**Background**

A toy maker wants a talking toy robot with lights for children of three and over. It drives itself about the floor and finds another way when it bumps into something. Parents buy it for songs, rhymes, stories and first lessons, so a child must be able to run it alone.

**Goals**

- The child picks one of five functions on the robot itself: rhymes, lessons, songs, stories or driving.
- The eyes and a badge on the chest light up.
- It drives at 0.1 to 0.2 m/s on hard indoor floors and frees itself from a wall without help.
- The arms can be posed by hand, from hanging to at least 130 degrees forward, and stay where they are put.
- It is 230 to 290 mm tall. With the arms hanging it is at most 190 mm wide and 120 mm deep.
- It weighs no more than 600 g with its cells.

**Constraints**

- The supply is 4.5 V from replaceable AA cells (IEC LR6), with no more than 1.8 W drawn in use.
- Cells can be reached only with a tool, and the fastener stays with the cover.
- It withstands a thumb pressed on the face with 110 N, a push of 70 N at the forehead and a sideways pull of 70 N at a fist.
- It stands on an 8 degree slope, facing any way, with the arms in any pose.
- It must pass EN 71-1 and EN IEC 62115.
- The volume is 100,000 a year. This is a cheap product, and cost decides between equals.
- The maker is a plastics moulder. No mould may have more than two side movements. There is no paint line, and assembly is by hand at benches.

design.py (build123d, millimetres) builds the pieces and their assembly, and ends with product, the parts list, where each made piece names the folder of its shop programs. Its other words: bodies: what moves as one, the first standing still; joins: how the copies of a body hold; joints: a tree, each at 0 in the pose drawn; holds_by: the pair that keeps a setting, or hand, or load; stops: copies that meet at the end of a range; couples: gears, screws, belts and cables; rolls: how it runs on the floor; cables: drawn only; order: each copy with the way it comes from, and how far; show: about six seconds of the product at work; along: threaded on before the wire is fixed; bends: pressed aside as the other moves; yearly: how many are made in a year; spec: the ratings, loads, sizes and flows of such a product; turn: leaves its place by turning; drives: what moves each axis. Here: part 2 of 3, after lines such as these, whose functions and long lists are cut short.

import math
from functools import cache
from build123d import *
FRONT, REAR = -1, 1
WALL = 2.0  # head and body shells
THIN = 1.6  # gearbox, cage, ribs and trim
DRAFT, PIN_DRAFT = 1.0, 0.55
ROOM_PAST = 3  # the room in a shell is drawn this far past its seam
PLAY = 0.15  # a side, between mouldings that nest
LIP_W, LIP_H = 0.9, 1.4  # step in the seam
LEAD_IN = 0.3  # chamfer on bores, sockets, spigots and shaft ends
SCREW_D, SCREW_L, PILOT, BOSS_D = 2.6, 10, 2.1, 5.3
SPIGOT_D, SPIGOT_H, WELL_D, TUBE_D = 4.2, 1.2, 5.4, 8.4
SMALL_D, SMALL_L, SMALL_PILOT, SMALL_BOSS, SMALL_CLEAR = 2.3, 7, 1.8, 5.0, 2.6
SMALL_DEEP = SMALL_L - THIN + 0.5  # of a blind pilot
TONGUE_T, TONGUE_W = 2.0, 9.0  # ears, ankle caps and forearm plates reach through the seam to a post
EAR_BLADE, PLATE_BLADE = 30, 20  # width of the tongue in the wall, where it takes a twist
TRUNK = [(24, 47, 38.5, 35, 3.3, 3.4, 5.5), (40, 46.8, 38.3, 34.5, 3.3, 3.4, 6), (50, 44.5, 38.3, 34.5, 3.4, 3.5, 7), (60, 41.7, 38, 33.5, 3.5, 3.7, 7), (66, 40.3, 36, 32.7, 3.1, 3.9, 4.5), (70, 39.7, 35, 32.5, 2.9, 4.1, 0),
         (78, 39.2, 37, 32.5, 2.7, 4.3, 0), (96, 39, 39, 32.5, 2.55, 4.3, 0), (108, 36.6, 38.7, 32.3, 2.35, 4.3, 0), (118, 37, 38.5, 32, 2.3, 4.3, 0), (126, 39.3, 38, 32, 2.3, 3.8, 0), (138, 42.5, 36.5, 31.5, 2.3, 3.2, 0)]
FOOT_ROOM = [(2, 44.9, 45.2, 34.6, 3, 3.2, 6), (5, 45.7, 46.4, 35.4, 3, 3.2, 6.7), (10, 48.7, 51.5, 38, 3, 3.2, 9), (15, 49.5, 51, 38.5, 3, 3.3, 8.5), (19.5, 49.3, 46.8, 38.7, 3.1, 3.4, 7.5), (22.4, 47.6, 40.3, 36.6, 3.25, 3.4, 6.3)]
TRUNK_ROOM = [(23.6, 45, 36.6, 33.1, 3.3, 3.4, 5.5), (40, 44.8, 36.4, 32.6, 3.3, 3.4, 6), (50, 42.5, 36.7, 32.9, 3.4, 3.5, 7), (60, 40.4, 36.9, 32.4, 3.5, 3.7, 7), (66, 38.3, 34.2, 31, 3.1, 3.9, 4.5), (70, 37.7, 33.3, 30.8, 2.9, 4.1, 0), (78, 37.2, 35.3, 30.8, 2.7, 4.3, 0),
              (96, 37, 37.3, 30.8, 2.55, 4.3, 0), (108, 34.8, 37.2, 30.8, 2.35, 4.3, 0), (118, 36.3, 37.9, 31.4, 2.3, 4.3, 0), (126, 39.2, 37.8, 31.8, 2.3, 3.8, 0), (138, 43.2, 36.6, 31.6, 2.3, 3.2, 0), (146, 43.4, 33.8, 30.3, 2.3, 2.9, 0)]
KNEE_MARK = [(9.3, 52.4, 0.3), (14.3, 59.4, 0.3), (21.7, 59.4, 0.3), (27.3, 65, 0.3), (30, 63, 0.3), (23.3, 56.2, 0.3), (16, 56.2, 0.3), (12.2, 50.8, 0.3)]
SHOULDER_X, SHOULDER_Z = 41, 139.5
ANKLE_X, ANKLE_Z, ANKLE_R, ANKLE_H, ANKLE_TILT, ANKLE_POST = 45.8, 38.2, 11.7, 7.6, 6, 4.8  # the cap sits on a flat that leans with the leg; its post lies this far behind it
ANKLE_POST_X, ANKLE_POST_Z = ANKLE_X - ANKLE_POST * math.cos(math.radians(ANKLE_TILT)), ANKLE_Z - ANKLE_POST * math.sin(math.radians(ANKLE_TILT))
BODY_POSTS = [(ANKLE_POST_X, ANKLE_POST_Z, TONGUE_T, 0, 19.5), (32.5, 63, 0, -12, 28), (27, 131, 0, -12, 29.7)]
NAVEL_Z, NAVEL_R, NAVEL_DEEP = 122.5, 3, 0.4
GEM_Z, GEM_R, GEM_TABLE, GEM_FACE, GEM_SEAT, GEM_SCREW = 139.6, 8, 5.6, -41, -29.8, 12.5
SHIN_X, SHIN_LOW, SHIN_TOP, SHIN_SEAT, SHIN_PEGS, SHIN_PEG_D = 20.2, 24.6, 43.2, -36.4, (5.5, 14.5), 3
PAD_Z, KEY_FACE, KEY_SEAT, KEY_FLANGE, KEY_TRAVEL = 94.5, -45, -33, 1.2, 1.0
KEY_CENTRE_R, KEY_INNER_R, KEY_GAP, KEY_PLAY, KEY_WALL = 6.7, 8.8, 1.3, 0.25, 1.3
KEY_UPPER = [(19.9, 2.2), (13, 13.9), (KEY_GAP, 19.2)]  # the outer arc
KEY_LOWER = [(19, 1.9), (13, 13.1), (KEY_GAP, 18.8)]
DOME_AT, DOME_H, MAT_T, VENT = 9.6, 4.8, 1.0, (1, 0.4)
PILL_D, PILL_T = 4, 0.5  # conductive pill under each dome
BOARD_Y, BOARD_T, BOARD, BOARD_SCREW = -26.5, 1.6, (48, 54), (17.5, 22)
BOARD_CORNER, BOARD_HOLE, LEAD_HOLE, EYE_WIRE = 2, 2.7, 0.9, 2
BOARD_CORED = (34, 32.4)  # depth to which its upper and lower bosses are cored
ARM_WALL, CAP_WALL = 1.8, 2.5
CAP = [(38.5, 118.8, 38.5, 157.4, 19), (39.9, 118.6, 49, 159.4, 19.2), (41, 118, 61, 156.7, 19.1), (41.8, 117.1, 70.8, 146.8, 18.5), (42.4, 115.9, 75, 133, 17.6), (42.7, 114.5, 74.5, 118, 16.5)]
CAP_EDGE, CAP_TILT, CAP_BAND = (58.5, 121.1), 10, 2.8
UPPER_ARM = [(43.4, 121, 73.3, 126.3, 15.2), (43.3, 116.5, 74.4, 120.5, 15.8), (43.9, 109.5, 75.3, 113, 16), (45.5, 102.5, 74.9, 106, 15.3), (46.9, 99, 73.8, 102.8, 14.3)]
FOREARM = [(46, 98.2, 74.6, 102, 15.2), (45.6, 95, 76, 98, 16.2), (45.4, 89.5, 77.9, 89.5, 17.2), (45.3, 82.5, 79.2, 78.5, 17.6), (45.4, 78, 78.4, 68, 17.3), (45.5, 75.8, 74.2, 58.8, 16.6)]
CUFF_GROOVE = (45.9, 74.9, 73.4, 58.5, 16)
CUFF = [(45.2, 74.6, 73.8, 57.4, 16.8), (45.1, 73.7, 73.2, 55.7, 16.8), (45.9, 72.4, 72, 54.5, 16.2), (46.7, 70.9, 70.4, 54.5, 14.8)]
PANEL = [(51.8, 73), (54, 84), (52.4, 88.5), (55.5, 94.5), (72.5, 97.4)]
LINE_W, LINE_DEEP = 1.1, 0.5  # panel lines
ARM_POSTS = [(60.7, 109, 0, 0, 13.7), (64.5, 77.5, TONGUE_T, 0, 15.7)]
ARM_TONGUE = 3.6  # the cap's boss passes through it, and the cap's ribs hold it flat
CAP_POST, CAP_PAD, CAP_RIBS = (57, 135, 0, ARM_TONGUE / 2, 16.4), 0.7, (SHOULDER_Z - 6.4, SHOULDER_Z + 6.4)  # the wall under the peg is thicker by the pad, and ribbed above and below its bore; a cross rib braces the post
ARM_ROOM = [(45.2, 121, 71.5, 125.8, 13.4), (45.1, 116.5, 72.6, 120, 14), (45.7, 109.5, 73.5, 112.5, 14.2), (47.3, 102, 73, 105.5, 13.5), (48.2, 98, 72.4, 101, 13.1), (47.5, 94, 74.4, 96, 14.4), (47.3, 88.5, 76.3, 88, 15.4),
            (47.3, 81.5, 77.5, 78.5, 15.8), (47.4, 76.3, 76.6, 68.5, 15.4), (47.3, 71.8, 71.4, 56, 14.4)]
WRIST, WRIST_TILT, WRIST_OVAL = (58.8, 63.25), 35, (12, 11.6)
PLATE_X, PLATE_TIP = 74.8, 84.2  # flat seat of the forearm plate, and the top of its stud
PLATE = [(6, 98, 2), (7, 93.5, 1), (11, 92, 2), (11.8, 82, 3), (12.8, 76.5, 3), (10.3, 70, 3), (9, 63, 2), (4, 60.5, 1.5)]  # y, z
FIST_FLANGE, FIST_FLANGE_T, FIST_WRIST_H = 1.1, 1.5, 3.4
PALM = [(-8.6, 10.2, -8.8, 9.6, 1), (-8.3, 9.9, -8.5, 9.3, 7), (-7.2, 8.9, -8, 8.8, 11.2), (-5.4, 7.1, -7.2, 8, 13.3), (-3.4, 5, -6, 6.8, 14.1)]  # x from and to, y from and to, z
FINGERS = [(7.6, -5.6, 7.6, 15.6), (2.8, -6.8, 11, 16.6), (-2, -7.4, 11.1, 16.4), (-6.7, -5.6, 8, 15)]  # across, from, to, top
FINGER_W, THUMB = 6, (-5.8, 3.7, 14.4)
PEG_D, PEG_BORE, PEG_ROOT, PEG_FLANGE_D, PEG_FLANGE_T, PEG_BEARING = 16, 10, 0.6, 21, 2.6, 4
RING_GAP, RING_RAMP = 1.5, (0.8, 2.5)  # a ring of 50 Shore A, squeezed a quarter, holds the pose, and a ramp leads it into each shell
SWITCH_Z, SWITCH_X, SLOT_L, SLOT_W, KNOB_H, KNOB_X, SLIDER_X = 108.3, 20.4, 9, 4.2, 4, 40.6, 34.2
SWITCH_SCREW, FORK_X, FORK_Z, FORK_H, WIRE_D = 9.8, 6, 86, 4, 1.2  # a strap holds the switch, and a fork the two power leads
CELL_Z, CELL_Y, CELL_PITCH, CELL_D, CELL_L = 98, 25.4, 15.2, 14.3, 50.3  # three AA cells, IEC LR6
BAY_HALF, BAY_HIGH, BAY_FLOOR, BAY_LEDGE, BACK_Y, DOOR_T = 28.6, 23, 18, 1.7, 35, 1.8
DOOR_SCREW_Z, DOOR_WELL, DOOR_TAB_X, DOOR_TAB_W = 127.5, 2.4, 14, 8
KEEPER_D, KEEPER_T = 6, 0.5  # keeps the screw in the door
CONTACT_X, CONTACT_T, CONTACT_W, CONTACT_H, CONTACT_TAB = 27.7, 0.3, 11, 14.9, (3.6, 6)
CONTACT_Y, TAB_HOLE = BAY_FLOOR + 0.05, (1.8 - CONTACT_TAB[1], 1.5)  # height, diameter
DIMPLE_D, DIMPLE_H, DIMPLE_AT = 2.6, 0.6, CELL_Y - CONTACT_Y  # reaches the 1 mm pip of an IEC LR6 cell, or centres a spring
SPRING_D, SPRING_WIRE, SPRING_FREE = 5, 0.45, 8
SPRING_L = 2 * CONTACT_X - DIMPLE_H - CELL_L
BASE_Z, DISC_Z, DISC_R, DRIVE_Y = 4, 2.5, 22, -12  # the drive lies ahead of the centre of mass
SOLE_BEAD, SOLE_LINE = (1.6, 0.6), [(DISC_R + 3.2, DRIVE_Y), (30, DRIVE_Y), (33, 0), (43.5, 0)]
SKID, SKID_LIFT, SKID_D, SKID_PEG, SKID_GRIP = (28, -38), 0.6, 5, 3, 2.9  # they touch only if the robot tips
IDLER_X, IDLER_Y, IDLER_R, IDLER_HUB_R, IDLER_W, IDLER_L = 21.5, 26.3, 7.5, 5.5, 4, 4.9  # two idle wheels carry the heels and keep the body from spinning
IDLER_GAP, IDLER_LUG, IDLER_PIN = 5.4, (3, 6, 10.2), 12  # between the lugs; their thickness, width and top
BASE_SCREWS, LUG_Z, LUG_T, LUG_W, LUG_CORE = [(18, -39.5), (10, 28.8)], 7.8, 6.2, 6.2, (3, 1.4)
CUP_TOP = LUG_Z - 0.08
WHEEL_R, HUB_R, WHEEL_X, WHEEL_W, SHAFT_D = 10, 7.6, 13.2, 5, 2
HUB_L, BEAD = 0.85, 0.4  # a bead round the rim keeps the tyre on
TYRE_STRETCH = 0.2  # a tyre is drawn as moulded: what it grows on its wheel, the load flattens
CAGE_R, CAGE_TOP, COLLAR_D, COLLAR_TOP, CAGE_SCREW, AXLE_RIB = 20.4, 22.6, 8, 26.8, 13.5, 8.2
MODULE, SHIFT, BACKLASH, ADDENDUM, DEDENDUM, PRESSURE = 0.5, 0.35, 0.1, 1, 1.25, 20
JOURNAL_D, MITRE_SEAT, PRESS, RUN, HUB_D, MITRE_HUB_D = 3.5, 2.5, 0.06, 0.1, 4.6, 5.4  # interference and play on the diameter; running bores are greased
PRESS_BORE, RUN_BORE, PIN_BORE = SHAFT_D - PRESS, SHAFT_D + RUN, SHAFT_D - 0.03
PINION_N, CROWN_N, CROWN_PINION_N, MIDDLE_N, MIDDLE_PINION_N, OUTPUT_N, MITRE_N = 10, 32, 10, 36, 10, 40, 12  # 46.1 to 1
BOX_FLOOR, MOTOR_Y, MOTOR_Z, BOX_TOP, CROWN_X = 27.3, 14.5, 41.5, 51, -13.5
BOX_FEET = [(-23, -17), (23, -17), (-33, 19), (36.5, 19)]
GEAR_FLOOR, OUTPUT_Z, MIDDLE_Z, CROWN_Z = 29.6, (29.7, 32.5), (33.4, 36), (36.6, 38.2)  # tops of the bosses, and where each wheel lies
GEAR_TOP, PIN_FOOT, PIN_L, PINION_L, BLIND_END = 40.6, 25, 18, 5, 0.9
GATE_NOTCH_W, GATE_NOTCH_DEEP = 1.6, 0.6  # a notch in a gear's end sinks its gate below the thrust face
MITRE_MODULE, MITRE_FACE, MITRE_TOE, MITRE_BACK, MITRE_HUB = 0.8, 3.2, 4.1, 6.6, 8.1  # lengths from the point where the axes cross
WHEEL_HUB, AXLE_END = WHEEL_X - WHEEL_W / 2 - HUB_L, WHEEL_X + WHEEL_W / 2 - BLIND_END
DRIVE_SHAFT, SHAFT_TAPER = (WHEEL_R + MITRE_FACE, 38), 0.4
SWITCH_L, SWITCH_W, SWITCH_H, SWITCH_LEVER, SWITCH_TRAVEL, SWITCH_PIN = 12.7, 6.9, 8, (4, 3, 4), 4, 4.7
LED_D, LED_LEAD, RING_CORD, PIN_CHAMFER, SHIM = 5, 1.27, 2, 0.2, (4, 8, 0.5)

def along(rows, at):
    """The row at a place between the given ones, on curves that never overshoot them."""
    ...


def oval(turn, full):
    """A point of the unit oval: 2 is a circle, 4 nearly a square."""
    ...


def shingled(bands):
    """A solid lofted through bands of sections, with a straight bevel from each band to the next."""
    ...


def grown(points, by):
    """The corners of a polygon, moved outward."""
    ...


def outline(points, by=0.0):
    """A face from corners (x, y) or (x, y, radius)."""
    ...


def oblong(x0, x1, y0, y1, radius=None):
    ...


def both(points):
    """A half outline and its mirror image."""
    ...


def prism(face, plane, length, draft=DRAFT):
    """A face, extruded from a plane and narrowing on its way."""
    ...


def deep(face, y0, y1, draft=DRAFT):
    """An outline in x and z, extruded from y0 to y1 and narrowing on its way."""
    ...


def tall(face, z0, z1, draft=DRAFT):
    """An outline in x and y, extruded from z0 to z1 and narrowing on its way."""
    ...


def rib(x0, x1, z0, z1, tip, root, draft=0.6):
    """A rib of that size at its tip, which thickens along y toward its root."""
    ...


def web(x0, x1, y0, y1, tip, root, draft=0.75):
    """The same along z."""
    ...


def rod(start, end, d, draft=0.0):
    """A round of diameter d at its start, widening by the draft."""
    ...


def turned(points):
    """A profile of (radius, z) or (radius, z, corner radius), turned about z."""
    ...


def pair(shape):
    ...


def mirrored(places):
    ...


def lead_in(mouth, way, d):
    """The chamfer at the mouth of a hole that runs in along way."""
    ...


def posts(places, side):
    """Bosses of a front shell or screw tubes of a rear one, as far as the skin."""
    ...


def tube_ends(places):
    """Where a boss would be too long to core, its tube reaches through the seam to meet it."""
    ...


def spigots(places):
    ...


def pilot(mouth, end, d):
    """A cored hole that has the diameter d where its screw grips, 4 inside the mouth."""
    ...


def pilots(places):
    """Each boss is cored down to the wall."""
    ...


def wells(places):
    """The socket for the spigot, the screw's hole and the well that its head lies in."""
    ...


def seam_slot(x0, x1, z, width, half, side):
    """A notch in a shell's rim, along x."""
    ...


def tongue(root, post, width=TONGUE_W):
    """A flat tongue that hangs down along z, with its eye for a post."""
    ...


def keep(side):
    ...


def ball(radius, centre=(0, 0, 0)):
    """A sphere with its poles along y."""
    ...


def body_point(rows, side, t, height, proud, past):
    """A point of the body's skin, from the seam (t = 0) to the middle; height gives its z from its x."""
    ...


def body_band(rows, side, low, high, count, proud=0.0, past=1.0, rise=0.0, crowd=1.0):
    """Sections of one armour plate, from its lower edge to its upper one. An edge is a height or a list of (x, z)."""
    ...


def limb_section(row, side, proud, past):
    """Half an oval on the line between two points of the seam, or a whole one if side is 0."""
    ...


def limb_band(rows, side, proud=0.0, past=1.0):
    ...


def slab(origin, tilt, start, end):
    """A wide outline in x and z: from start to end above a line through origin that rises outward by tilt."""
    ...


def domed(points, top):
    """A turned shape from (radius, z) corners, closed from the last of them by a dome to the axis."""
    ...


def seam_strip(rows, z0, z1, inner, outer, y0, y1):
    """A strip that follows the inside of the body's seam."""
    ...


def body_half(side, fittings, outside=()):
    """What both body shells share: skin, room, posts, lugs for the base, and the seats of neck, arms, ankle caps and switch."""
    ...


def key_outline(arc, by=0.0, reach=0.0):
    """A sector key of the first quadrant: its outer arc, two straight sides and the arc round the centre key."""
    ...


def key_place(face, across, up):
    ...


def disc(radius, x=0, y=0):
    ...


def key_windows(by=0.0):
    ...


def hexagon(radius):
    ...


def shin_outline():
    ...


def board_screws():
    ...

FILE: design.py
def make_body_front():
    places, mat_y = mirrored(BODY_POSTS), BOARD_Y - MAT_T
    fittings = ([rod((0, mat_y + 0.15, PAD_Z), (0, -45, PAD_Z), 47, DRAFT)]
                + [rod((x, BOARD_Y, z), (x, -45, z), SMALL_BOSS, DRAFT) for x, z in board_screws()]
                + pair(rod((GEM_SCREW, GEM_SEAT, GEM_Z), (GEM_SCREW, -45, GEM_Z), SMALL_BOSS, DRAFT))
                + pair(rib(ANKLE_POST_X, ANKLE_X + 2, ANKLE_POST_Z - 2, ANKLE_POST_Z + 2, -TONGUE_T / 2 - 0.25, -30))
                + pair(rib(SHIN_X - 12, SHIN_X + 12, SHIN_LOW - 1.6, SHIN_TOP + 1.8, SHIN_SEAT + WALL, -45)))
    knee = shingled([body_band(TRUNK, FRONT, 48, 68, 7, 0.8)])
    navel = ball(NAVEL_R, (0, NAVEL_DEEP - NAVEL_R - along(TRUNK, NAVEL_Z)[1] - 1.5, NAVEL_Z))
    with BuildPart() as body:
        add(body_half(FRONT, fittings))
        add(rod((0, KEY_SEAT, PAD_Z), (0, -20, PAD_Z), 44.2, DRAFT), mode=Mode.SUBTRACT)
        add([deep(window, KEY_SEAT + 0.5, -48, 0.55) for window in key_windows()] + [deep(Pos(0, GEM_Z) * hexagon(GEM_R + 0.25), GEM_SEAT, -45, DRAFT)], mode=Mode.SUBTRACT)
        add(pair(deep(Pos(SHIN_X, SHIN_LOW) * outline(shin_outline(), 0.4), -48, SHIN_SEAT)) + pair(deep(outline(KNEE_MARK), -45, -25, 0) - knee) + [navel], mode=Mode.SUBTRACT)
        add(spigots(places) + pair(seam_strip(TRUNK_ROOM, 52, 101, 0.1, 0.1 + LIP_W, -0.2, LIP_H)) + pair(seam_strip(FOOT_ROOM, 8, 19, 0.1, 0.1 + LIP_W, -0.2, LIP_H)))
        add(pilots(places)
            + [pilot((x, BOARD_Y + 1, z), (x, -BOARD_CORED[z < PAD_Z], z), SMALL_PILOT) for x, z in board_screws()]
            + pair(pilot((GEM_SCREW, GEM_SEAT + 1, GEM_Z), (GEM_SCREW, GEM_SEAT - SMALL_DEEP, GEM_Z), SMALL_PILOT))
            + [hole for z in SHIN_PEGS for hole in pair(rod((SHIN_X, -30, SHIN_LOW + z), (SHIN_X, -40, SHIN_LOW + z), SHIN_PEG_D + 0.2))], mode=Mode.SUBTRACT)
    return body.part


def door_corners():
    half, high = BAY_HALF + BAY_LEDGE, BAY_HIGH + BAY_LEDGE
    return both([(6, DOOR_SCREW_Z + 5.2, 4), (6, CELL_Z + high, 2.6), (half, CELL_Z + high, 2), (half, CELL_Z - high, 2)])


def contact_places():
    """Which end of the bay, height of the middle, width: two bridges, then the plus and minus ends."""
    return [(-1, CELL_Z - CELL_PITCH / 2, CELL_PITCH + CONTACT_W), (1, CELL_Z + CELL_PITCH / 2, CELL_PITCH + CONTACT_W), (1, CELL_Z - CELL_PITCH, CONTACT_W), (-1, CELL_Z + CELL_PITCH, CONTACT_W)]


def battery_bay():
    """The hollow for three AA cells (IEC LR6, 14.5 x 50.5), with slots for the contacts and ribs that keep the cells in line with them."""
    top, rail = BACK_Y - DOOR_T, CONTACT_X - 0.95
    with BuildPart() as bay:
        add(deep(oblong(-rail, rail, CELL_Z - BAY_HIGH, CELL_Z + BAY_HIGH), top, BAY_FLOOR, 0.55))
        for end, z, width in contact_places():
            half = width / 2
            slot = [(rail - 1, z - half + 1.2), (CONTACT_X - 0.2, z - half + 1.2), (CONTACT_X - 0.2, z - half - 0.3), (BAY_HALF, z - half - 0.3), (BAY_HALF, z - half + 2.6), (CONTACT_X + CONTACT_T + 0.17, z - half + 2.6)]
            add(deep(outline([(end * x, h) for x, h in slot + [(x, 2 * z - h) for x, h in slot[::-1]]]), top, BAY_FLOOR, 0.55))
        add([rib(-23, 23, z - 0.55, z + 0.55, CELL_Y - 2, BAY_FLOOR - 1, 3) for z in (CELL_Z - CELL_PITCH / 2, CELL_Z + CELL_PITCH / 2)], mode=Mode.SUBTRACT)
        add(deep(outline(door_corners(), 0.25), BACK_Y + 1, top))
    return bay.part


def door_notches(by=0.0):
    low, half = CELL_Z - BAY_HIGH, DOOR_TAB_W / 2 + 0.6 + by
    return pair(deep(oblong(DOOR_TAB_X - half, DOOR_TAB_X + half, low - BAY_LEDGE - 3.4 - by, low + 1.2 + by), 12, BACK_Y - DOOR_T + by, 0.6))


def switch_screws():
    return [(SWITCH_X + SWITCH_H / 2, SWITCH_Z + way * SWITCH_SCREW) for way in (1, -1)]


def make_body_rear():  # battery bay, switch cradle, wire fork and screw wells
    floor, top = BAY_FLOOR - THIN, BACK_Y - DOOR_T
    x0, x1, z0, z1 = SWITCH_X - 0.1, SWITCH_X + SWITCH_H, SWITCH_Z - SWITCH_L / 2 - 0.1, SWITCH_Z + SWITCH_L / 2 + 0.1
    fittings = [rib(-BAY_HALF - 1.3, BAY_HALF + 1.3, CELL_Z - BAY_HIGH - 1.5, CELL_Z + BAY_HIGH + 1.5, floor, 40),
                rod((0, top - DOOR_WELL - KEEPER_T - THIN, DOOR_SCREW_Z), (0, 40, DOOR_SCREW_Z), TUBE_D + 3.6, DRAFT), rod((0, top - 13, DOOR_SCREW_Z), (0, top, DOOR_SCREW_Z), BOSS_D, DRAFT),
                rib(x0 - 1.4, x1, z0 - 1.4, z0 - 0.05, 0.6, floor + 1), rib(x0 - 1.4, x1, z1 + 0.05, z1 + 1.4, 0.6, floor + 1), rib(x0 - 1.3, x0 - 0.05, z0 - 1, z1 + 1, 0.9, floor + 1),
                rib(x0 - 1, x1, SWITCH_Z + 0.8, SWITCH_Z + 2, SWITCH_W / 2 + 0.05, floor + 1),
                *[rib(FORK_X + way * (WIRE_D / 2 + 0.05), FORK_X + way * (WIRE_D / 2 + 1.6), FORK_Z - 1.5, FORK_Z + 1.5, floor - FORK_H, floor + 1) for way in (1, -1)]]
    pin_end = IDLER_X - IDLER_GAP / 2 - IDLER_LUG[0] + BLIND_END + IDLER_PIN
    fittings += pair(rib(pin_end + 0.2, pin_end + 0.2 + THIN, BASE_Z + WALL + 0.5, IDLER_R + 2.5, IDLER_Y - 2, 42))  # they shut the idle wheels' pins in
    tab_slots = [deep(oblong(*sorted((end * (CONTACT_X - 0.7), end * (CONTACT_X + CONTACT_T))), z - CONTACT_TAB[0] / 2 - 0.3, z + CONTACT_TAB[0] / 2 + 0.3), BAY_FLOOR + 0.5, floor - 1, 0) for end, z, _ in contact_places()]
    with BuildPart() as body:
        add(body_half(REAR, fittings, [deep(outline(door_corners(), 2.4), 20, BACK_Y)]))
        add(tube_ends(mirrored(BODY_POSTS)) + [rod((x, -SWITCH_W / 2, z), (x, floor + 0.5, z), SMALL_BOSS, 0.6) for x, z in switch_screws()])
        add(battery_bay(), mode=Mode.SUBTRACT)
        add([hole for x, z in switch_screws() for hole in (pilot((x, -SWITCH_W / 2 - 0.5, z), (x, 4, z), SMALL_PILOT), rod((x, 4 + THIN, z), (x, BAY_FLOOR + 1, z), 2.4, 0.6))], mode=Mode.SUBTRACT)
        add(door_notches() + tab_slots + wells(mirrored(BODY_POSTS)), mode=Mode.SUBTRACT)
        add([rod((0, top - DOOR_WELL, DOOR_SCREW_Z), (0, BACK_Y, DOOR_SCREW_Z), TUBE_D + 0.4, DRAFT), rod((0, top - DOOR_WELL - KEEPER_T, DOOR_SCREW_Z), (0, top, DOOR_SCREW_Z), KEEPER_D + 0.3),
             pilot((0, top, DOOR_SCREW_Z), (0, top - 11.6, DOOR_SCREW_Z), PILOT)], mode=Mode.SUBTRACT)
        add(pair(seam_strip(TRUNK_ROOM, 51.7, 101.3, -0.5, 0.2 + LIP_W, -1, LIP_H + 0.1)) + pair(seam_strip(FOOT_ROOM, 7.7, 19.3, -0.5, 0.2 + LIP_W, -1, LIP_H + 0.1)), mode=Mode.SUBTRACT)
    return body.part


def make_battery_door():
    inner, low = BACK_Y - DOOR_T, CELL_Z - BAY_HIGH
    seat = inner - DOOR_WELL + THIN
    with BuildPart() as door:
        add(deep(outline(door_corners()), inner, BACK_Y))
        add(pair(deep(oblong(DOOR_TAB_X - DOOR_TAB_W / 2, DOOR_TAB_X + DOOR_TAB_W / 2, low - BAY_LEDGE - 2.4, low + 0.6, 0.6), inner, inner - 1.3, 0)))
        add(rod((0, inner - DOOR_WELL, DOOR_SCREW_Z), (0, inner + 0.5, DOOR_SCREW_Z), TUBE_D, DRAFT))
        add(rod((0, seat, DOOR_SCREW_Z), (0, BACK_Y + 1, DOOR_SCREW_Z), WELL_D, DRAFT), mode=Mode.SUBTRACT)
        add(rod((0, 25, DOOR_SCREW_Z), (0, BACK_Y, DOOR_SCREW_Z), SCREW_D + 0.2), mode=Mode.SUBTRACT)
    return door.part


def contact_corners(cells):
    half, (tab_w, tab_l) = ((cells - 1) * CELL_PITCH + CONTACT_W) / 2, CONTACT_TAB
    return both([(half, CONTACT_H, 1), (half, 0, 1), (tab_w / 2, 0, 0.4), (tab_w / 2, -tab_l, 1)])


def dimples(cells):
    return [((k - (cells - 1) / 2) * CELL_PITCH, DIMPLE_AT) for k in range(cells)]


def contact_plate(cells):
    """A plate for one cell or two, with a tab that passes through the bay's floor."""
    with BuildPart() as contact:
        extrude(outline(contact_corners(cells)), CONTACT_T, dir=(0, 0, 1))
        with Locations((0, TAB_HOLE[0])):
            Hole(TAB_HOLE[1] / 2)
        for z, mode in ((CONTACT_T, Mode.ADD), (0, Mode.SUBTRACT)):
            with Locations(*[(x, y, z) for x, y in dimples(cells)]):
                Cone(DIMPLE_D / 2 + DIMPLE_H, DIMPLE_D / 2, DIMPLE_H, align=(Align.CENTER, Align.CENTER, Align.MIN), mode=mode)
    return contact.part


def make_bridge_contact():  # its tab is folded over behind the floor
    flat, start, arc = contact_plate(2), CONTACT_Y - BAY_FLOOR + THIN - CONTACT_T, 0.75 * math.pi * CONTACT_T
    fold = Axis((0, -start, 2 * CONTACT_T), (-1, 0, 0))
    with BuildPart() as contact:
        add(flat.split(Plane.XZ.offset(start), Keep.BOTTOM))
        revolve(contact.faces().sort_by(Axis.Y)[0], fold, 90)
        add((Pos(0, arc) * flat.split(Plane.XZ.offset(start + arc), Keep.TOP)).rotate(fold, 90))
    return contact.part


def make_end_contact():  # what is soldered to its tab keeps it in
    return contact_plate(1)


def make_contact_spring():
    with BuildPart() as spring:
        with BuildSketch():
            Circle(SPRING_D / 2)
            Circle(SPRING_D / 2 - SPRING_WIRE, mode=Mode.SUBTRACT)
        extrude(amount=SPRING_L)
    return spring.part


def make_switch_slider():
    """z points out of the body, x along its travel."""
    socket, (along_travel, across, _) = SLIDER_X - SWITCH_X - SWITCH_H - 0.6, SWITCH_LEVER
    with BuildPart() as slider:
        add(tall(oblong(-7, 7, -3.6, 3.6, 1), -1.3, 0, 0))
        add(tall(oblong(-KNOB_H / 2, KNOB_H / 2, 0.2 - SLOT_W / 2, SLOT_W / 2 - 0.2, 0.6), 0, KNOB_X - SLIDER_X))
        fillet(slider.faces().sort_by(Axis.Z)[-1].edges(), 0.4)
        add(tall(oblong(-along_travel / 2 - 1.3, along_travel / 2 + 1.3, -across / 2 - 1.3, across / 2 + 1.3, 0.8), -1.3, -socket))
        add(tall(oblong(-along_travel / 2 - 0.1, along_travel / 2 + 0.1, -across / 2 - 0.1, across / 2 + 0.1), -socket, SWITCH_X + SWITCH_H + SWITCH_LEVER[2] - SLIDER_X, 0.6), mode=Mode.SUBTRACT)
    return slider.part


def make_switch_strap():
    with BuildPart() as strap:
        with BuildSketch():
            SlotCenterToCenter(2 * SWITCH_SCREW, SWITCH_H - 0.6)
        extrude(amount=THIN)
        with GridLocations(2 * SWITCH_SCREW, 0, 2, 1):
            Hole(SMALL_CLEAR / 2)
    return strap.part


def key_crown(less=0.0):
    """The barrel that the faces of the sector keys lie on; the centre key stands a little proud of it."""
    return Solid.make_torus(48, 44 - less, Plane((0, KEY_FACE + 92, PAD_Z), x_dir=(0, 1, 0), z_dir=(1, 0, 0)))


def key_cap(face, hollow, flange, stem, crown=0.0):
    back = KEY_SEAT + KEY_FLANGE
    with BuildPart() as key:
        add(deep(face, KEY_SEAT, -50, 0.6) & key_crown(-crown))
        fillet(key.faces().filter_by(GeomType.TORUS)[0].edges(), 0.6)
        add(deep(flange, KEY_SEAT, back, 0))
        add(deep(hollow, back, -50, 0.6) & key_crown(KEY_WALL + 0.2 - crown), mode=Mode.SUBTRACT)
        add(rod((stem[0], BOARD_Y - DOME_H + 0.04, stem[1]), (stem[0], -50, stem[1]), 3, 0.6) & key_crown(0.7 - crown))
    return key.part


def sector_key(across, up):
    arc = KEY_UPPER if up > 0 else KEY_LOWER
    faces = [key_place(key_outline(arc, by, reach), across, up) for by, reach in ((0, 0), (-KEY_WALL, 0), (0, 1.5))]
    return key_cap(*faces, (across * DOME_AT, PAD_Z + up * DOME_AT))


def make_key_upper_left():
    return sector_key(1, 1)


def make_key_upper_right():
    return sector_key(-1, 1)


def make_key_lower_left():
    return sector_key(1, -1)


def make_key_lower_right():
    return sector_key(-1, -1)


def make_key_centre():
    return key_cap(*[disc(KEY_CENTRE_R + by, 0, PAD_Z) for by in (0, -KEY_WALL, 1.5)], (0, PAD_Z), 0.8)


def domes():
    return [(0, 0)] + mirrored([(DOME_AT, DOME_AT), (DOME_AT, -DOME_AT)])


def make_key_mat():
    # Each dome is moulded onto a conductive pill, which bridges its pad after the key's travel
    with BuildPart() as mat:
        with BuildSketch():
            RectangleRounded(BOARD[0] + 1, BOARD[1] + 1, 3)
            with GridLocations(2 * BOARD_SCREW[0], 2 * BOARD_SCREW[1], 2, 2):
                Circle(SMALL_BOSS / 2 + 0.25, mode=Mode.SUBTRACT)
        extrude(amount=MAT_T)
        with Locations(*domes()):
            add(turned([(0, 0.5), (4.9, 0.5), (4.9, MAT_T), (2.9, 3), (2.7, DOME_H), (0, DOME_H)]))
            add(turned([(0, -1), (4.3, -1), (4.3, 0.8), (2.4, 2.7), (PILL_D / 2 + 0.1, 2.7), (PILL_D / 2, KEY_TRAVEL + PILL_T), (0, KEY_TRAVEL + PILL_T)]), mode=Mode.SUBTRACT)
        with BuildSketch():  # grooves let the air out of the domes
            for turn, length in ((45, 3 * DOME_AT), (-45, 3 * DOME_AT), (0, BOARD[0] + 2)):
                Rectangle(length, VENT[0], rotation=turn)
        extrude(amount=VENT[1], mode=Mode.SUBTRACT)
    return mat.part


def make_main_board():
    with BuildPart() as board:
        with BuildSketch():
            RectangleRounded(*BOARD, BOARD_CORNER)
            with GridLocations(2 * BOARD_SCREW[0], 2 * BOARD_SCREW[1], 2, 2):
                Circle(BOARD_HOLE / 2, mode=Mode.SUBTRACT)
        extrude(amount=BOARD_T)
    return board.part


def make_gem():
    """z points to the front, from the face that lies on the bosses."""
    high, slope = GEM_SEAT - GEM_FACE, 1.5
    with BuildPart() as gem:
        add(tall(hexagon(GEM_R), 0, high))
        crown = Solid.make_loft([Wire.make_polygon([Vector(r, 0, z).rotate(Axis.Z, 60 * k) for k in range(6)]) for r, z in ((GEM_TABLE + slope * (high + 1), -1), (GEM_TABLE, high))], ruled=True)
        add(crown, mode=Mode.INTERSECT)
        with BuildSketch(Plane.XY.offset(-THIN)):
            add(hexagon(GEM_R + 1.4))
            SlotCenterToCenter(2 * GEM_SCREW, 6.4)
        extrude(amount=THIN)
        add(tall(hexagon(GEM_R - 1.5), -THIN, high - 2), mode=Mode.SUBTRACT)
        add(rod((0, 0, -THIN), (0, 0, high - 1.5), LED_D + 2.6, 0.6))
        add(turned([(0, -2), (LED_D / 2 + 0.12, -2), (LED_D / 2 + 0.02, high - 2), (0, high - 2)]), mode=Mode.SUBTRACT)
        with GridLocations(2 * GEM_SCREW, 0, 2, 1):
            Hole(SMALL_CLEAR / 2)
    return gem.part


def shin_plate(staked):
    """z points to the front, from the seat in the leg; y is up."""
    high, head_d, head_h = SHIN_TOP - SHIN_LOW, 4.6, 0.9
    slope = Plane((0, high, 4.2), x_dir=(1, 0, 0), z_dir=(0, 0.22, 1))
    frame = both([(8.6, high, 3), (9.4, 0.4)])
    with BuildPart() as plate:
        add(tall(outline(frame), 0, 10).split(slope, Keep.BOTTOM))
        add(tall(oblong(-6.3, 6.3, 4.6, high - 2, 1), 12, 0).split(slope.offset(-0.5), Keep.TOP), mode=Mode.SUBTRACT)
        add([tall(oblong(-5.8, 5.8, y - 0.65, y + 0.65), 5.4 + (high - y) * 0.22, 3.1 + (high - y) * 0.22, 4) for y in (5.6 + 1.75 * k for k in range(7))], mode=Mode.SUBTRACT)
        add([tall(oblong(-10.6, 10.6, 0, 4.4, 0.5), 0, 8.4), tall(oblong(-7.4, 7.4, 0.25, 3.6, 0.5), 8, 9.6, 8)])
        add(tall(outline(frame, -1.6), 0, 10).split(slope.offset(-2.4), Keep.BOTTOM), mode=Mode.SUBTRACT)
        for y in SHIN_PEGS:
            tail = WALL if staked else WALL + head_h * (head_d / SHIN_PEG_D) ** 2
            add(rod((0, y, -tail), (0, y, 2.6 + (high - y) * 0.22), SHIN_PEG_D - 0.05, 0.55))
            if staked:
                add(rod((0, y, -WALL), (0, y, -WALL - head_h), head_d))
    return plate.part


def make_shin_plate():
    return shin_plate(True)


def ankle_plane():
    tilt = math.radians(ANKLE_TILT)
    return Plane((ANKLE_X, 0, ANKLE_Z), x_dir=(0, 1, 0), z_dir=(math.cos(tilt), 0, math.sin(tilt)))


def make_ankle_cap():
    """z points away from the leg, y up."""
    with BuildPart() as cap:
        add(domed([(ANKLE_R, 0), (ANKLE_R - 0.1, 2), (ANKLE_R - 0.8, 3.1), (ANKLE_R - 2.2, 3.9), (7.6, 4.4), (7.2, 5.3)], ANKLE_H))
        add(domed([(ANKLE_R - 1.5, -1), (ANKLE_R - 1.8, 1.9), (6.6, 3.3)], ANKLE_H - 1.7), mode=Mode.SUBTRACT)
        add(tongue(ANKLE_H - 1.3, -ANKLE_POST))
    return cap.part


# ---------------------------------------------------------------- arms

def cap_form(side, proud, past=1.0):
    return shingled([limb_band(CAP, side, proud, past)])


def cap_corners(by=0.0):
    """The shoulder cap lies outside the body's side and above its slanted lower edge."""
    x, slope = SHOULDER_X + 0.1, math.tan(math.radians(CAP_TILT))
    return grown([(x, CAP_EDGE[1] + (x - CAP_EDGE[0]) * slope), (90, CAP_EDGE[1] + (90 - CAP_EDGE[0]) * slope), (90, 175), (x, 175)], by)


def cap_room(side, wall):
    return cap_form(side, -wall, ROOM_PAST) & deep(oblong(SHOULDER_X + 0.1 + wall + CAP_PAD, 95, 100, 180), -side * 4, side * 30, 0.6)

@cache
def cap_half(side):
    post, flange = [CAP_POST], SHOULDER_X - PEG_BEARING - RING_GAP
    peg = turned([(0, flange - PEG_FLANGE_T), (PEG_FLANGE_D / 2 - 0.5, flange - PEG_FLANGE_T + 0.1), (PEG_FLANGE_D / 2, flange - PEG_FLANGE_T + 0.6), (PEG_FLANGE_D / 2, flange - 0.05), (PEG_D / 2, flange, 0.4),
                  (PEG_D / 2, SHOULDER_X + 0.2 - PEG_ROOT), (PEG_D / 2 + PEG_ROOT + 0.3, SHOULDER_X + 0.5), (PEG_D / 2 + PEG_ROOT + 0.3, SHOULDER_X + 1), (0, SHOULDER_X + 1)])
    ribs = [rib(SHOULDER_X, 80, z - 0.6, z + 0.6, side * (ARM_TONGUE / 2 + 0.05), side * 22) for z in CAP_RIBS]
    ribs.append(rib(CAP_POST[0] - 0.7, CAP_POST[0] + 0.7, CAP_EDGE[1] + 6, 165, side * (ARM_TONGUE / 2 + 0.05), side * 22))
    with BuildPart() as cap:
        add(cap_form(side, 0) & deep(outline(cap_corners()), -side * 0.5, side * 30, 0.6))
        add(deep(outline(cap_corners(-CAP_BAND)), side * 30, -side * 2, 0.6).cut(deep(outline(cap_corners(-CAP_BAND - LINE_W)), -side * 3, side * 31, 0.6), cap_form(side, -LINE_DEEP, ROOM_PAST)), mode=Mode.SUBTRACT)
        add(cap_form(side, 0.9, 1.5) & deep(outline([(50, 150), (66, 143), (80, 151), (80, 170), (49, 170)]), -side * 0.7, side * 7.5, 3))
        add(Plane((0, 0, SHOULDER_Z), x_dir=(0, -side, 0), z_dir=(1, 0, 0)) * peg)
        split(bisect_by=Plane.XZ, keep=keep(side))
        add(cap_room(side, CAP_WALL).cut(*posts(post, side), *ribs), mode=Mode.SUBTRACT)
        add(rod((30, 0, SHOULDER_Z), (46, 0, SHOULDER_Z), PEG_BORE), mode=Mode.SUBTRACT)
        if side == FRONT:
            add(spigots(post) + [rod((x, y, z), (x, -0.5, z), BOSS_D, 0.6) for x, z, _, y, _ in post])
        add(pilots(post) if side == FRONT else wells(post), mode=Mode.SUBTRACT)
    return cap.part


def wrist_plane(way=1):
    tilt = math.radians(WRIST_TILT)
    return Plane((way * WRIST[0], 0, WRIST[1]), x_dir=(way * math.cos(tilt), 0, -math.sin(tilt)), z_dir=(-way * math.sin(tilt), 0, -math.cos(tilt)))


def ring_wire(x0, x1, y0, y1, z, full=2.4, count=16):
    points = [oval(2 * math.pi * k / count, full) for k in range(count)]
    return Wire([Edge.make_spline([((x0 + x1 + u * (x1 - x0)) / 2, (y0 + y1 + v * (y1 - y0)) / 2, z) for u, v in points], periodic=True, parameters=list(range(count + 1)))])


def wrist_section(by, z):
    return ring_wire(-WRIST_OVAL[0] - by, WRIST_OVAL[0] + by, -WRIST_OVAL[1] - by, WRIST_OVAL[1] + by, z)


def wrist_hole(by, z0, z1):
    return wrist_plane() * Solid.extrude(Face(wrist_section(by, z0)), (0, 0, z1 - z0))


def arm_corners(by=0.0):
    """An arm lies below the cap's edge, above the wrist and inside the forearm plate."""
    top, low = math.tan(math.radians(CAP_TILT)), math.tan(math.radians(WRIST_TILT))
    flat = PLATE_X - 0.1
    return grown([(x, WRIST[1] - (x - WRIST[0]) * low) for x in (35, flat)] + [(flat, 98.6), (86, 104)] + [(x, CAP_EDGE[1] - 0.05 + (x - CAP_EDGE[0]) * top) for x in (86, 35)], by)


def arm_room(side):
    return shingled([limb_band(ARM_ROOM, side, 0, ROOM_PAST)]) & deep(outline(arm_corners(0.05 - ARM_WALL)), -side * 4, side * 30, 0.6)


def forearm_form(side, proud, past=1.5):
    return shingled([limb_band(FOREARM, side, proud, past)])


@cache
def arm_half(side):
    x, z = CAP_POST[:2]
    behind = ARM_WALL + FIST_FLANGE_T + 0.2
    panel_line = PANEL + grown([*PANEL, (PANEL[-1][0], PANEL[0][1])], -LINE_W)[-2::-1]
    bulkhead = deep(slab(WRIST, -WRIST_TILT, behind - 0.05, behind + 1.6), side * 20, 0, 0.6)
    with BuildPart() as arm:
        add(shingled([limb_band(UPPER_ARM, side), limb_band(FOREARM, side), [limb_section(CUFF_GROOVE, side, 0, 1)], limb_band(CUFF, side)]))
        add(deep(outline(panel_line), side * 20, side * 3, 0.6) - forearm_form(side, -LINE_DEEP), mode=Mode.SUBTRACT)
        add(deep(outline(arm_corners()), 0, side * 30, 0.6), mode=Mode.INTERSECT)
        add(deep(outline([(x - 12.4, CAP_EDGE[1] - 3.4), (x + 14.6, CAP_EDGE[1] + 1.3), (x + 6.5, z + 6.5, 4), (x - 6.5, z + 6.5, 4)]), 0, side * ARM_TONGUE / 2, 0))
        add(arm_room(side).cut(bulkhead, *posts(ARM_POSTS, side)), mode=Mode.SUBTRACT)
        add([wrist_hole(PLAY, -ARM_WALL - 0.6, 1), rod((x, -3, z), (x, 3, z), BOSS_D + 0.3), seam_slot(PLATE_X - 3, PLATE_X + 1, ARM_POSTS[1][1], PLATE_BLADE + 1, TONGUE_T / 2 + 0.25, side)], mode=Mode.SUBTRACT)
        if side == FRONT:
            add(spigots(ARM_POSTS))
        add(pilots(ARM_POSTS) if side == FRONT else wells(ARM_POSTS), mode=Mode.SUBTRACT)
    return arm.part


def other_side(part, plane=Plane.YZ):
    with BuildPart() as other:
        add(part)
        mirror(about=plane, mode=Mode.REPLACE)
    return other.part


def make_cap_front_left():
    return cap_half(FRONT)


def make_cap_rear_left():
    return cap_half(REAR)


def make_cap_front_right():
    return other_side(cap_half(FRONT))


def make_cap_rear_right():
    return other_side(cap_half(REAR))


def make_arm_front_left():
    return arm_half(FRONT)


def make_arm_rear_left():
    return arm_half(REAR)


def make_arm_front_right():
    return other_side(arm_half(FRONT))


def make_arm_rear_right():
    return other_side(arm_half(REAR))


def make_forearm_plate():
    post_x, post_z = ARM_POSTS[1][:2]
    upper = both([(4, 94.5, 2), (6.8, 89, 3), (7.8, 77, 4), (5.4, 65, 2.5)])
    with BuildPart() as plate:
        for corners, proud, start, draft in ((both(PLATE), 2.8, PLATE_X, DRAFT), (upper, 3.9, PLATE_X + 0.5, 2)):
            tier = (forearm_form(0, proud, 0) & prism(outline(corners), Plane.YZ.offset(start), 12, draft)).solid()
            front, rear = (face.edges() for face in tier.faces().filter_by(GeomType.BSPLINE))
            add(tier.fillet(0.7, [edge for edge in front + rear if (edge in front) != (edge in rear)]))
        add(forearm_form(0, 1.3, 0) & prism(outline(both([(4.2, 96, 1.5), (5, 91, 1), (9.2, 89.5, 2), (10.2, 76.5, 4), (6.5, 64, 2)])), Plane.YZ.offset(PLATE_X - 1), 12), mode=Mode.SUBTRACT)
        add(Plane((PLATE_TIP - 2.2, 0, post_z - 1), x_dir=(0, 1, 0), z_dir=(1, 0, 0)) * domed([(4.6, 0), (4.4, 0.5)], 2.2))
        blade = tongue(PLATE_TIP - 2.9, post_x, PLATE_BLADE).split(Plane.XY.offset(PLATE_X - WALL), Keep.TOP)
        add(Plane((0, 0, post_z), x_dir=(0, 1, 0), z_dir=(1, 0, 0)) * (tongue(PLATE_TIP - 2.9, post_x) + blade))
    return plate.part


def finger(x0, x1, y0, y1, top, round_x, round_y):
    """A finger stands on the wrist, with draft, and is rounded over its end."""
    rows = [(1.5, 0, 0), *[(1.5 + (top - 6.5) * k / 4, 0.02 * k + 0.003 * k * k, 0.035 * k) for k in (1, 2, 3, 4)], (top - 3.3, 0.22, 0.18), (top - 1.9, 0.38, 0.27), (top - 0.9, 0.58, 0.44), (top - 0.25, 0.82, 0.7), (top, 1.03, 0.95)]
    return Solid.make_loft([ring_wire(x0 + a * round_x, x1 - a * round_x, y0 + b * round_y, y1 - b * round_y, z, 2.8, 20) for z, a, b in rows])


@cache
def make_fist_left():
    """z points out of the cuff, x to the back of the hand, y to the front."""
    back = -ARM_WALL - 0.12
    thumb_x, thumb_y, thumb_top = THUMB
    with BuildPart() as fist:
        add(shingled([[wrist_section(0, back), wrist_section(-0.1, FIST_WRIST_H - 1.4)], [wrist_section(-0.35, FIST_WRIST_H - 0.6), wrist_section(-1.1, FIST_WRIST_H)]]))
        extrude(Face(wrist_section(FIST_FLANGE, back)), FIST_FLANGE_T, dir=(0, 0, -1))
        add(Solid.make_loft([ring_wire(*box) for box in PALM], ruled=True))
        for y, x0, x1, top in FINGERS:
            add(finger(x0, x1, y - FINGER_W / 2, y + FINGER_W / 2, top, 4.6, 2.2))
        add(Pos(thumb_x, thumb_y) * Rot(0, 0, -12) * finger(-3.4, 3.4, -6, 6, thumb_top, 2.8, 3.6))
        add(Solid.make_loft([ring_wire(*box) for box in ((-10.2, 10.2, -9.8, 9.8, -4), (-9.9, 9.9, -9.5, 9.5, 1.4))]), mode=Mode.SUBTRACT)
        add(Solid.make_loft([ring_wire(*box) for box in ((-7.3, 8.7, -7.4, 8.1, 1), (-6.4, 7.9, -6.9, 7.6, 9.8), (-3.6, 5.3, -5.8, 6.5, 12.7))], ruled=True), mode=Mode.SUBTRACT)
    return fist.part


def make_fist_right():
    return other_side(make_fist_left(), Plane.XZ)


# ---------------------------------------------------------------- base and drive

def sole_outline(by):
    """The opening in the soles."""
    front, rear = ([body_point(FOOT_ROOM, side, k / 20, lambda x: BASE_Z, by, ROOM_PAST) - Vector(0, 0, BASE_Z) for k in range(2, 21)] for side in (FRONT, REAR))
    left = Edge.make_spline(front[::-1] + rear)
    return Face(Wire([left, left.mirror(Plane.YZ)]))


def upright(at, z0, z1, d, draft=0.0):
    return rod((*at, z0), (*at, z1), d, draft)


def on_drive(place):
    return place[0], place[1] + DRIVE_Y


def idler_slot(by=0.0):
    """Open to the plate's rear edge, where the shell closes it."""
    return oblong(IDLER_X - IDLER_GAP / 2 - by, IDLER_X + IDLER_GAP / 2 + by, IDLER_Y - IDLER_R - 0.4 - by, IDLER_Y + 2 * IDLER_R, 0.6 + by)


def idler_pin_hole(by=0.0):
    """Through the outer lug, and blind in the inner one."""
    thick, face = IDLER_LUG[0], IDLER_X + IDLER_GAP / 2 + IDLER_LUG[0]
    return rod((IDLER_X - IDLER_GAP / 2 - thick + BLIND_END, IDLER_Y, IDLER_R), (face + 1, IDLER_Y, IDLER_R), PIN_BORE + by) + lead_in((face, IDLER_Y, IDLER_R), (-1, 0, 0), PIN_BORE + by)


def make_base_plate():  # screw cups, gearbox posts and the lugs of the idle wheels
    top, well, feet = BASE_Z + WALL, (0, DRIVE_Y), [on_drive(foot) for foot in BOX_FEET]
    (bead_w, bead_h), (lug_t, lug_w, lug_top) = SOLE_BEAD, IDLER_LUG
    line = SOLE_LINE + grown([*SOLE_LINE, (SOLE_LINE[-1][0], 20), (SOLE_LINE[0][0], 20)], -LINE_W)[len(SOLE_LINE) - 1::-1]
    with BuildPart() as base:
        add(tall(sole_outline(-0.3), BASE_Z, top, 0))
        add([upright(well, 9, top - 0.5, 2 * DISC_R + 5, DRAFT), upright(well, BASE_Z - bead_h, BASE_Z + 0.5, 2 * (DISC_R + 1 + bead_w), 20)]
            + [upright(at, CUP_TOP, top - 0.5, TUBE_D, DRAFT) for at in mirrored(BASE_SCREWS)]
            + [upright(at, BASE_Z + SKID_GRIP, top - 0.5, SKID_PEG + 2.8, DRAFT) for at in mirrored([SKID])]
            + [upright(at, BOX_FLOOR, top - 0.5, SMALL_BOSS, 0.6) for at in feet]
            + [lug for way in (1, -1) for lug in pair(web(IDLER_X + way * (IDLER_GAP / 2 + 0.1), IDLER_X + way * (IDLER_GAP / 2 + lug_t), IDLER_Y - lug_w / 2, IDLER_Y + lug_w / 2, lug_top, top - 0.5))])
        add([upright(well, 10, BASE_Z - 1, 2 * DISC_R + 1.8, DRAFT)]
            + pair(tall(outline(line), BASE_Z - 1, BASE_Z + LINE_DEEP, 0)) + pair(tall(idler_slot(), BASE_Z - 1, top + 0.1, 0)) + pair(idler_pin_hole())
            + [hole for at in mirrored(BASE_SCREWS) for hole in (upright(at, CUP_TOP - THIN, 3, WELL_D, DRAFT), upright(at, 3, 9, SCREW_D + 0.3))]
            + [hole for at in mirrored([SKID]) for hole in (upright(at, 3, 11, SKID_PEG + 0.15), lead_in((*at, BASE_Z), (0, 0, 1), SKID_PEG + 0.15))]
            + [hole for at in feet for hole in (pilot((*at, BOX_FLOOR + 1), (*at, BOX_FLOOR - 8), SMALL_PILOT), upright(at, BOX_FLOOR - 9.5, 3, 2.4, 0.6))], mode=Mode.SUBTRACT)
    return base.part


def skid_stud(staked):
    """Its peg passes through the base plate and is staked over inside."""
    head_d, head_h = 4.2, 0.8
    with BuildPart() as stud:
        add(turned([(0, SKID_LIFT - BASE_Z), (SKID_D / 2, SKID_LIFT - BASE_Z, 2.3), (SKID_D / 2, 0), (0, 0)]))
        add(upright((0, 0), 0, SKID_GRIP + (0 if staked else head_h * (head_d / SKID_PEG) ** 2), SKID_PEG, -PIN_DRAFT))
        if staked:
            add(upright((0, 0), SKID_GRIP, SKID_GRIP + head_h, head_d))
    return stud.part


def make_skid():
    return skid_stud(True)


def axle_ribs(tip, root):
    return pair(web(AXLE_RIB, AXLE_RIB + 1.4, -5, 5, tip, root))


def axle_bore():
    return rod((-12, 0, WHEEL_R), (12, 0, WHEEL_R), MITRE_SEAT + RUN)


def wheel_slot(by=0.0):
    return oblong(WHEEL_X - WHEEL_W / 2 - 0.7 - by, WHEEL_X + WHEEL_W / 2 + 0.7 + by, -8.9 - by, 8.9 + by, 0.8 + by)


def make_drive_disc():
    floor, screws = DISC_Z + THIN, [(0, CAGE_SCREW), (0, -CAGE_SCREW)]
    with BuildPart() as part:
        add(turned([(0, DISC_Z), (DISC_R - 0.15, DISC_Z, 2), (DISC_R, WHEEL_R + 1.6), (CAGE_R + PLAY, WHEEL_R + 1.6), (CAGE_R + PLAY - 0.03, WHEEL_R), (DISC_R - 2.3, WHEEL_R), (DISC_R - 2.45, floor, 0.8), (0, floor)]))
        add(axle_ribs(WHEEL_R, floor - 0.5) + [upright(at, WHEEL_R, floor - 0.5, TUBE_D - 0.6, DRAFT) for at in screws])
        add([axle_bore()] + pair(tall(wheel_slot(), DISC_Z - 1, floor + 0.5, 0)) + [hole for at in screws for hole in (upright(at, WHEEL_R - THIN, 1, 5, DRAFT), upright(at, 1, 12, SMALL_CLEAR))], mode=Mode.SUBTRACT)
    return part.part


def make_cage():
    roof, screws, hub = CAGE_TOP - THIN, [(0, CAGE_SCREW), (0, -CAGE_SCREW)], WHEEL_R + MITRE_HUB + PLAY
    with BuildPart() as cage:
        add(turned([(0, hub), (JOURNAL_D / 2 + 1.5, hub), (JOURNAL_D / 2 + 1.6, roof), (CAGE_R - 1.65, roof, 0.4), (CAGE_R - 1.45, WHEEL_R), (CAGE_R, WHEEL_R), (CAGE_R - 0.2, CAGE_TOP, 1.5),
                    (COLLAR_D / 2, CAGE_TOP), (COLLAR_D / 2 - 0.04, COLLAR_TOP - 0.4), (COLLAR_D / 2 - 0.45, COLLAR_TOP), (0, COLLAR_TOP)]))
        add(axle_ribs(WHEEL_R, roof + 0.5) + [upright(at, WHEEL_R, roof + 0.5, SMALL_BOSS, DRAFT) for at in screws])
        add([axle_bore(), upright((0, 0), 15, 30, JOURNAL_D + RUN), lead_in((0, 0, hub), (0, 0, 1), JOURNAL_D + RUN)] + [pilot((*at, WHEEL_R - 1), (*at, roof - 0.5), SMALL_PILOT) for at in screws], mode=Mode.SUBTRACT)
    return cage.part


def bead(radius, middle):
    return [(radius, middle - 1), (radius + BEAD, middle - 0.5), (radius + BEAD, middle + 0.5), (radius, middle + 1)]


def make_wheel():  # z = 0 is the end of its hub, and the axle stops on the floor of its bore
    start, end = HUB_L, HUB_L + WHEEL_W
    with BuildPart() as wheel:
        add(turned([(0, 0), (HUB_D / 2, 0), (HUB_D / 2 + 0.05, start), (HUB_R - 0.05, start), *bead(HUB_R, start + WHEEL_W / 2), (HUB_R - 0.05, end - 0.4), (HUB_R - 0.4, end), (HUB_R - 1.35, end), (HUB_R - 1.45, start + 1.4),
                    (HUB_D / 2 + 0.1, start + 1.4), (HUB_D / 2, end), (0, end)]))
        add([upright((0, 0), -1, end - BLIND_END, PRESS_BORE), lead_in((0, 0, 0), (0, 0, 1), PRESS_BORE)], mode=Mode.SUBTRACT)
    return wheel.part


def make_idler():
    bore, side, end = RUN_BORE / 2, IDLER_W / 2, IDLER_L / 2
    half = [(bore, end - LEAD_IN), (bore + LEAD_IN, end), (HUB_D / 2, end), (HUB_D / 2 + 0.05, 0.7), (IDLER_HUB_R - 1.35, 0.7), (IDLER_HUB_R - 1.3, side), (IDLER_HUB_R - 0.35, side), (IDLER_HUB_R - 0.05, side - LEAD_IN)]
    with BuildPart() as idler:
        add(turned([(r, -z) for r, z in half] + bead(IDLER_HUB_R, 0) + half[::-1]))
    return idler.part


def tyre_ring(radius, hub, width):
    """Stretched over the bead of its wheel."""
    bore = hub - TYRE_STRETCH
    with BuildPart() as tyre:
        add(turned([(bore, 0), (radius, 0, 0.8), (radius, width, 0.8), (bore, width), *bead(bore, width / 2)[::-1]]))
    return tyre.part


def make_tyre():
    return tyre_ring(WHEEL_R, HUB_R, WHEEL_W)


def make_idler_tyre():
    return tyre_ring(IDLER_R, IDLER_HUB_R, IDLER_W)


def axle_profile():
    """Radius and length from the middle. The collar stops the mitre gear, which passes clear over the wheel's knurl."""
    def end(way):
        return [(MITRE_SEAT / 2, way * (WHEEL_HUB - SHAFT_TAPER)), (SHAFT_D / 2, way * WHEEL_HUB), (SHAFT_D / 2, way * (AXLE_END - LEAD_IN)), (SHAFT_D / 2 - LEAD_IN, way * AXLE_END), (0, way * AXLE_END)]

    return end(-1)[::-1] + [(MITRE_SEAT / 2, -MITRE_HUB), (JOURNAL_D / 2, -MITRE_HUB), (JOURNAL_D / 2, MITRE_FACE), (MITRE_SEAT / 2, MITRE_FACE)] + end(1)


def drive_shaft_profile():
    """Radius and height. Both gears are pressed home against the journal, which sets the end float."""
    (low, high), seat = DRIVE_SHAFT, WHEEL_R + MITRE_HUB
    return [(0, low), (MITRE_SEAT / 2 - LEAD_IN, low), (MITRE_SEAT / 2, low + LEAD_IN), (MITRE_SEAT / 2, seat), (JOURNAL_D / 2, seat), (JOURNAL_D / 2, OUTPUT_Z[0]), (SHAFT_D / 2, OUTPUT_Z[0]),
            (SHAFT_D / 2, high - LEAD_IN), (SHAFT_D / 2 - LEAD_IN, high), (0, high)]


def stepped_shaft(profile):  # the knurls under the hubs are not drawn
    with BuildPart() as part:
        with BuildSketch(Plane.XZ):
            add(outline(profile))
        revolve(axis=Axis.Z)
    return part.part


def make_axle():
    return stepped_shaft(axle_profile())


def make_drive_shaft():
    return stepped_shaft(drive_shaft_profile())


def involute(angle):
    return math.tan(angle) - angle


def tooth_half_angle(teeth, shift, radius, module=MODULE):
    """Half the angle that an involute tooth fills at a radius, in radians. Most of the backlash comes off the wheel."""
    pressure, pitch = math.radians(PRESSURE), module * teeth / 2
    thick = module * (math.pi / 2 + 2 * shift * math.tan(pressure)) - BACKLASH * (0.5 - shift)
    return thick / 2 / pitch + involute(pressure) - involute(math.acos(min(pitch * math.cos(pressure) / radius, 1)))


def flank(teeth, shift, module=MODULE):
    """Points up one flank of a tooth that stands on +x."""
    root, tip = module * (teeth / 2 + shift - DEDENDUM), module * (teeth / 2 + shift + ADDENDUM)
    radii = [root + (tip - root) * k / 5 for k in range(6)]
    return [Vector(r, 0).rotate(Axis.Z, math.degrees(tooth_half_angle(teeth, shift, r, module))) for r in radii]


def spur(teeth, shift, z0, z1):
    points, edges = flank(teeth, shift), []
    for k in range(teeth):
        up = [Vector(p.X, -p.Y).rotate(Axis.Z, 360 * k / teeth) for p in points]
        down = [p.rotate(Axis.Z, 360 * k / teeth) for p in points[::-1]]
        edges += [Edge.make_spline(up), Edge.make_line(up[-1], down[0]), Edge.make_spline(down), Edge.make_line(down[-1], up[0].rotate(Axis.Z, 360 / teeth))]
    return tall(Face(Wire(edges)), z0, z1, 0)


def gate_notch(face, way=1):
    """From the bore outward, in an end face that looks along z or against it."""
    return tall(oblong(0, HUB_D, -GATE_NOTCH_W / 2, GATE_NOTCH_W / 2), face + way * 0.1, face - way * GATE_NOTCH_DEEP, 5)


def make_motor_pinion():  # the motor's shaft stops on the floor of its bore
    with BuildPart() as gear:
        add(spur(PINION_N, SHIFT, -BLIND_END, PINION_L))
        add([upright((0, 0), 0, PINION_L + 1, PRESS_BORE), lead_in((0, 0, PINION_L), (0, 0, -1), PRESS_BORE)], mode=Mode.SUBTRACT)
    return gear.part


def crown_section(radius):
    """A tooth of the crown wheel: at each radius it is the rack that the motor's pinion rolls on."""
    rolling = radius * PINION_N / CROWN_N
    slope = math.tan(math.acos(MODULE * PINION_N / 2 * math.cos(math.radians(PRESSURE)) / rolling))
    half = rolling * (math.pi / PINION_N - tooth_half_angle(PINION_N, SHIFT, rolling)) - BACKLASH / 2
    depths = (MOTOR_Z - CROWN_Z[1] + 0.05, MODULE * (PINION_N / 2 + SHIFT - ADDENDUM) + 0.03)
    points = [(radius, min(half + (d - rolling) * slope, radius * math.pi / CROWN_N - 0.08), MOTOR_Z - d) for d in depths]
    return Wire.make_polygon(points + [(x, -y, z) for x, y, z in points[::-1]])


def make_crown_gear():  # it stands on its boss
    pitch = MODULE * CROWN_N / 2
    tooth = Solid.make_loft([crown_section(pitch + more) for more in (-0.15, 0.45, 1.05)])
    with BuildPart() as gear:
        add([upright((0, 0), GEAR_FLOOR, MIDDLE_Z[0], 3.9), upright((0, 0), *CROWN_Z, 2 * pitch + 2.5), upright((0, 0), CROWN_Z[0], GEAR_TOP - 0.15, HUB_D)])
        add(spur(CROWN_PINION_N, SHIFT, MIDDLE_Z[0] - 0.5, CROWN_Z[0]))
        with PolarLocations(0, CROWN_N):
            add(tooth)
        add([upright((0, 0), 25, 45, RUN_BORE), lead_in((0, 0, GEAR_FLOOR), (0, 0, 1), RUN_BORE), gate_notch(GEAR_TOP - PLAY)], mode=Mode.SUBTRACT)
    return gear.part


def make_middle_gear():
    with BuildPart() as gear:
        add(spur(MIDDLE_PINION_N, SHIFT, GEAR_FLOOR, MIDDLE_Z[0]))
        add(spur(MIDDLE_N, -SHIFT, *MIDDLE_Z))
        add(upright((0, 0), GEAR_TOP - 0.15, MIDDLE_Z[1], 3.7, 0.6))
        add([upright((0, 0), 25, 45, RUN_BORE), lead_in((0, 0, GEAR_FLOOR), (0, 0, 1), RUN_BORE), gate_notch(GEAR_FLOOR, -1)], mode=Mode.SUBTRACT)
    return gear.part


def make_output_gear():
    with BuildPart() as gear:
        add(spur(OUTPUT_N, -SHIFT, *OUTPUT_Z))
        add(upright((0, 0), OUTPUT_Z[1] + 2.2, OUTPUT_Z[1], HUB_D, DRAFT))
        add([upright((0, 0), 25, 45, PRESS_BORE), lead_in((0, 0, OUTPUT_Z[0]), (0, 0, 1), PRESS_BORE)], mode=Mode.SUBTRACT)
    return gear.part
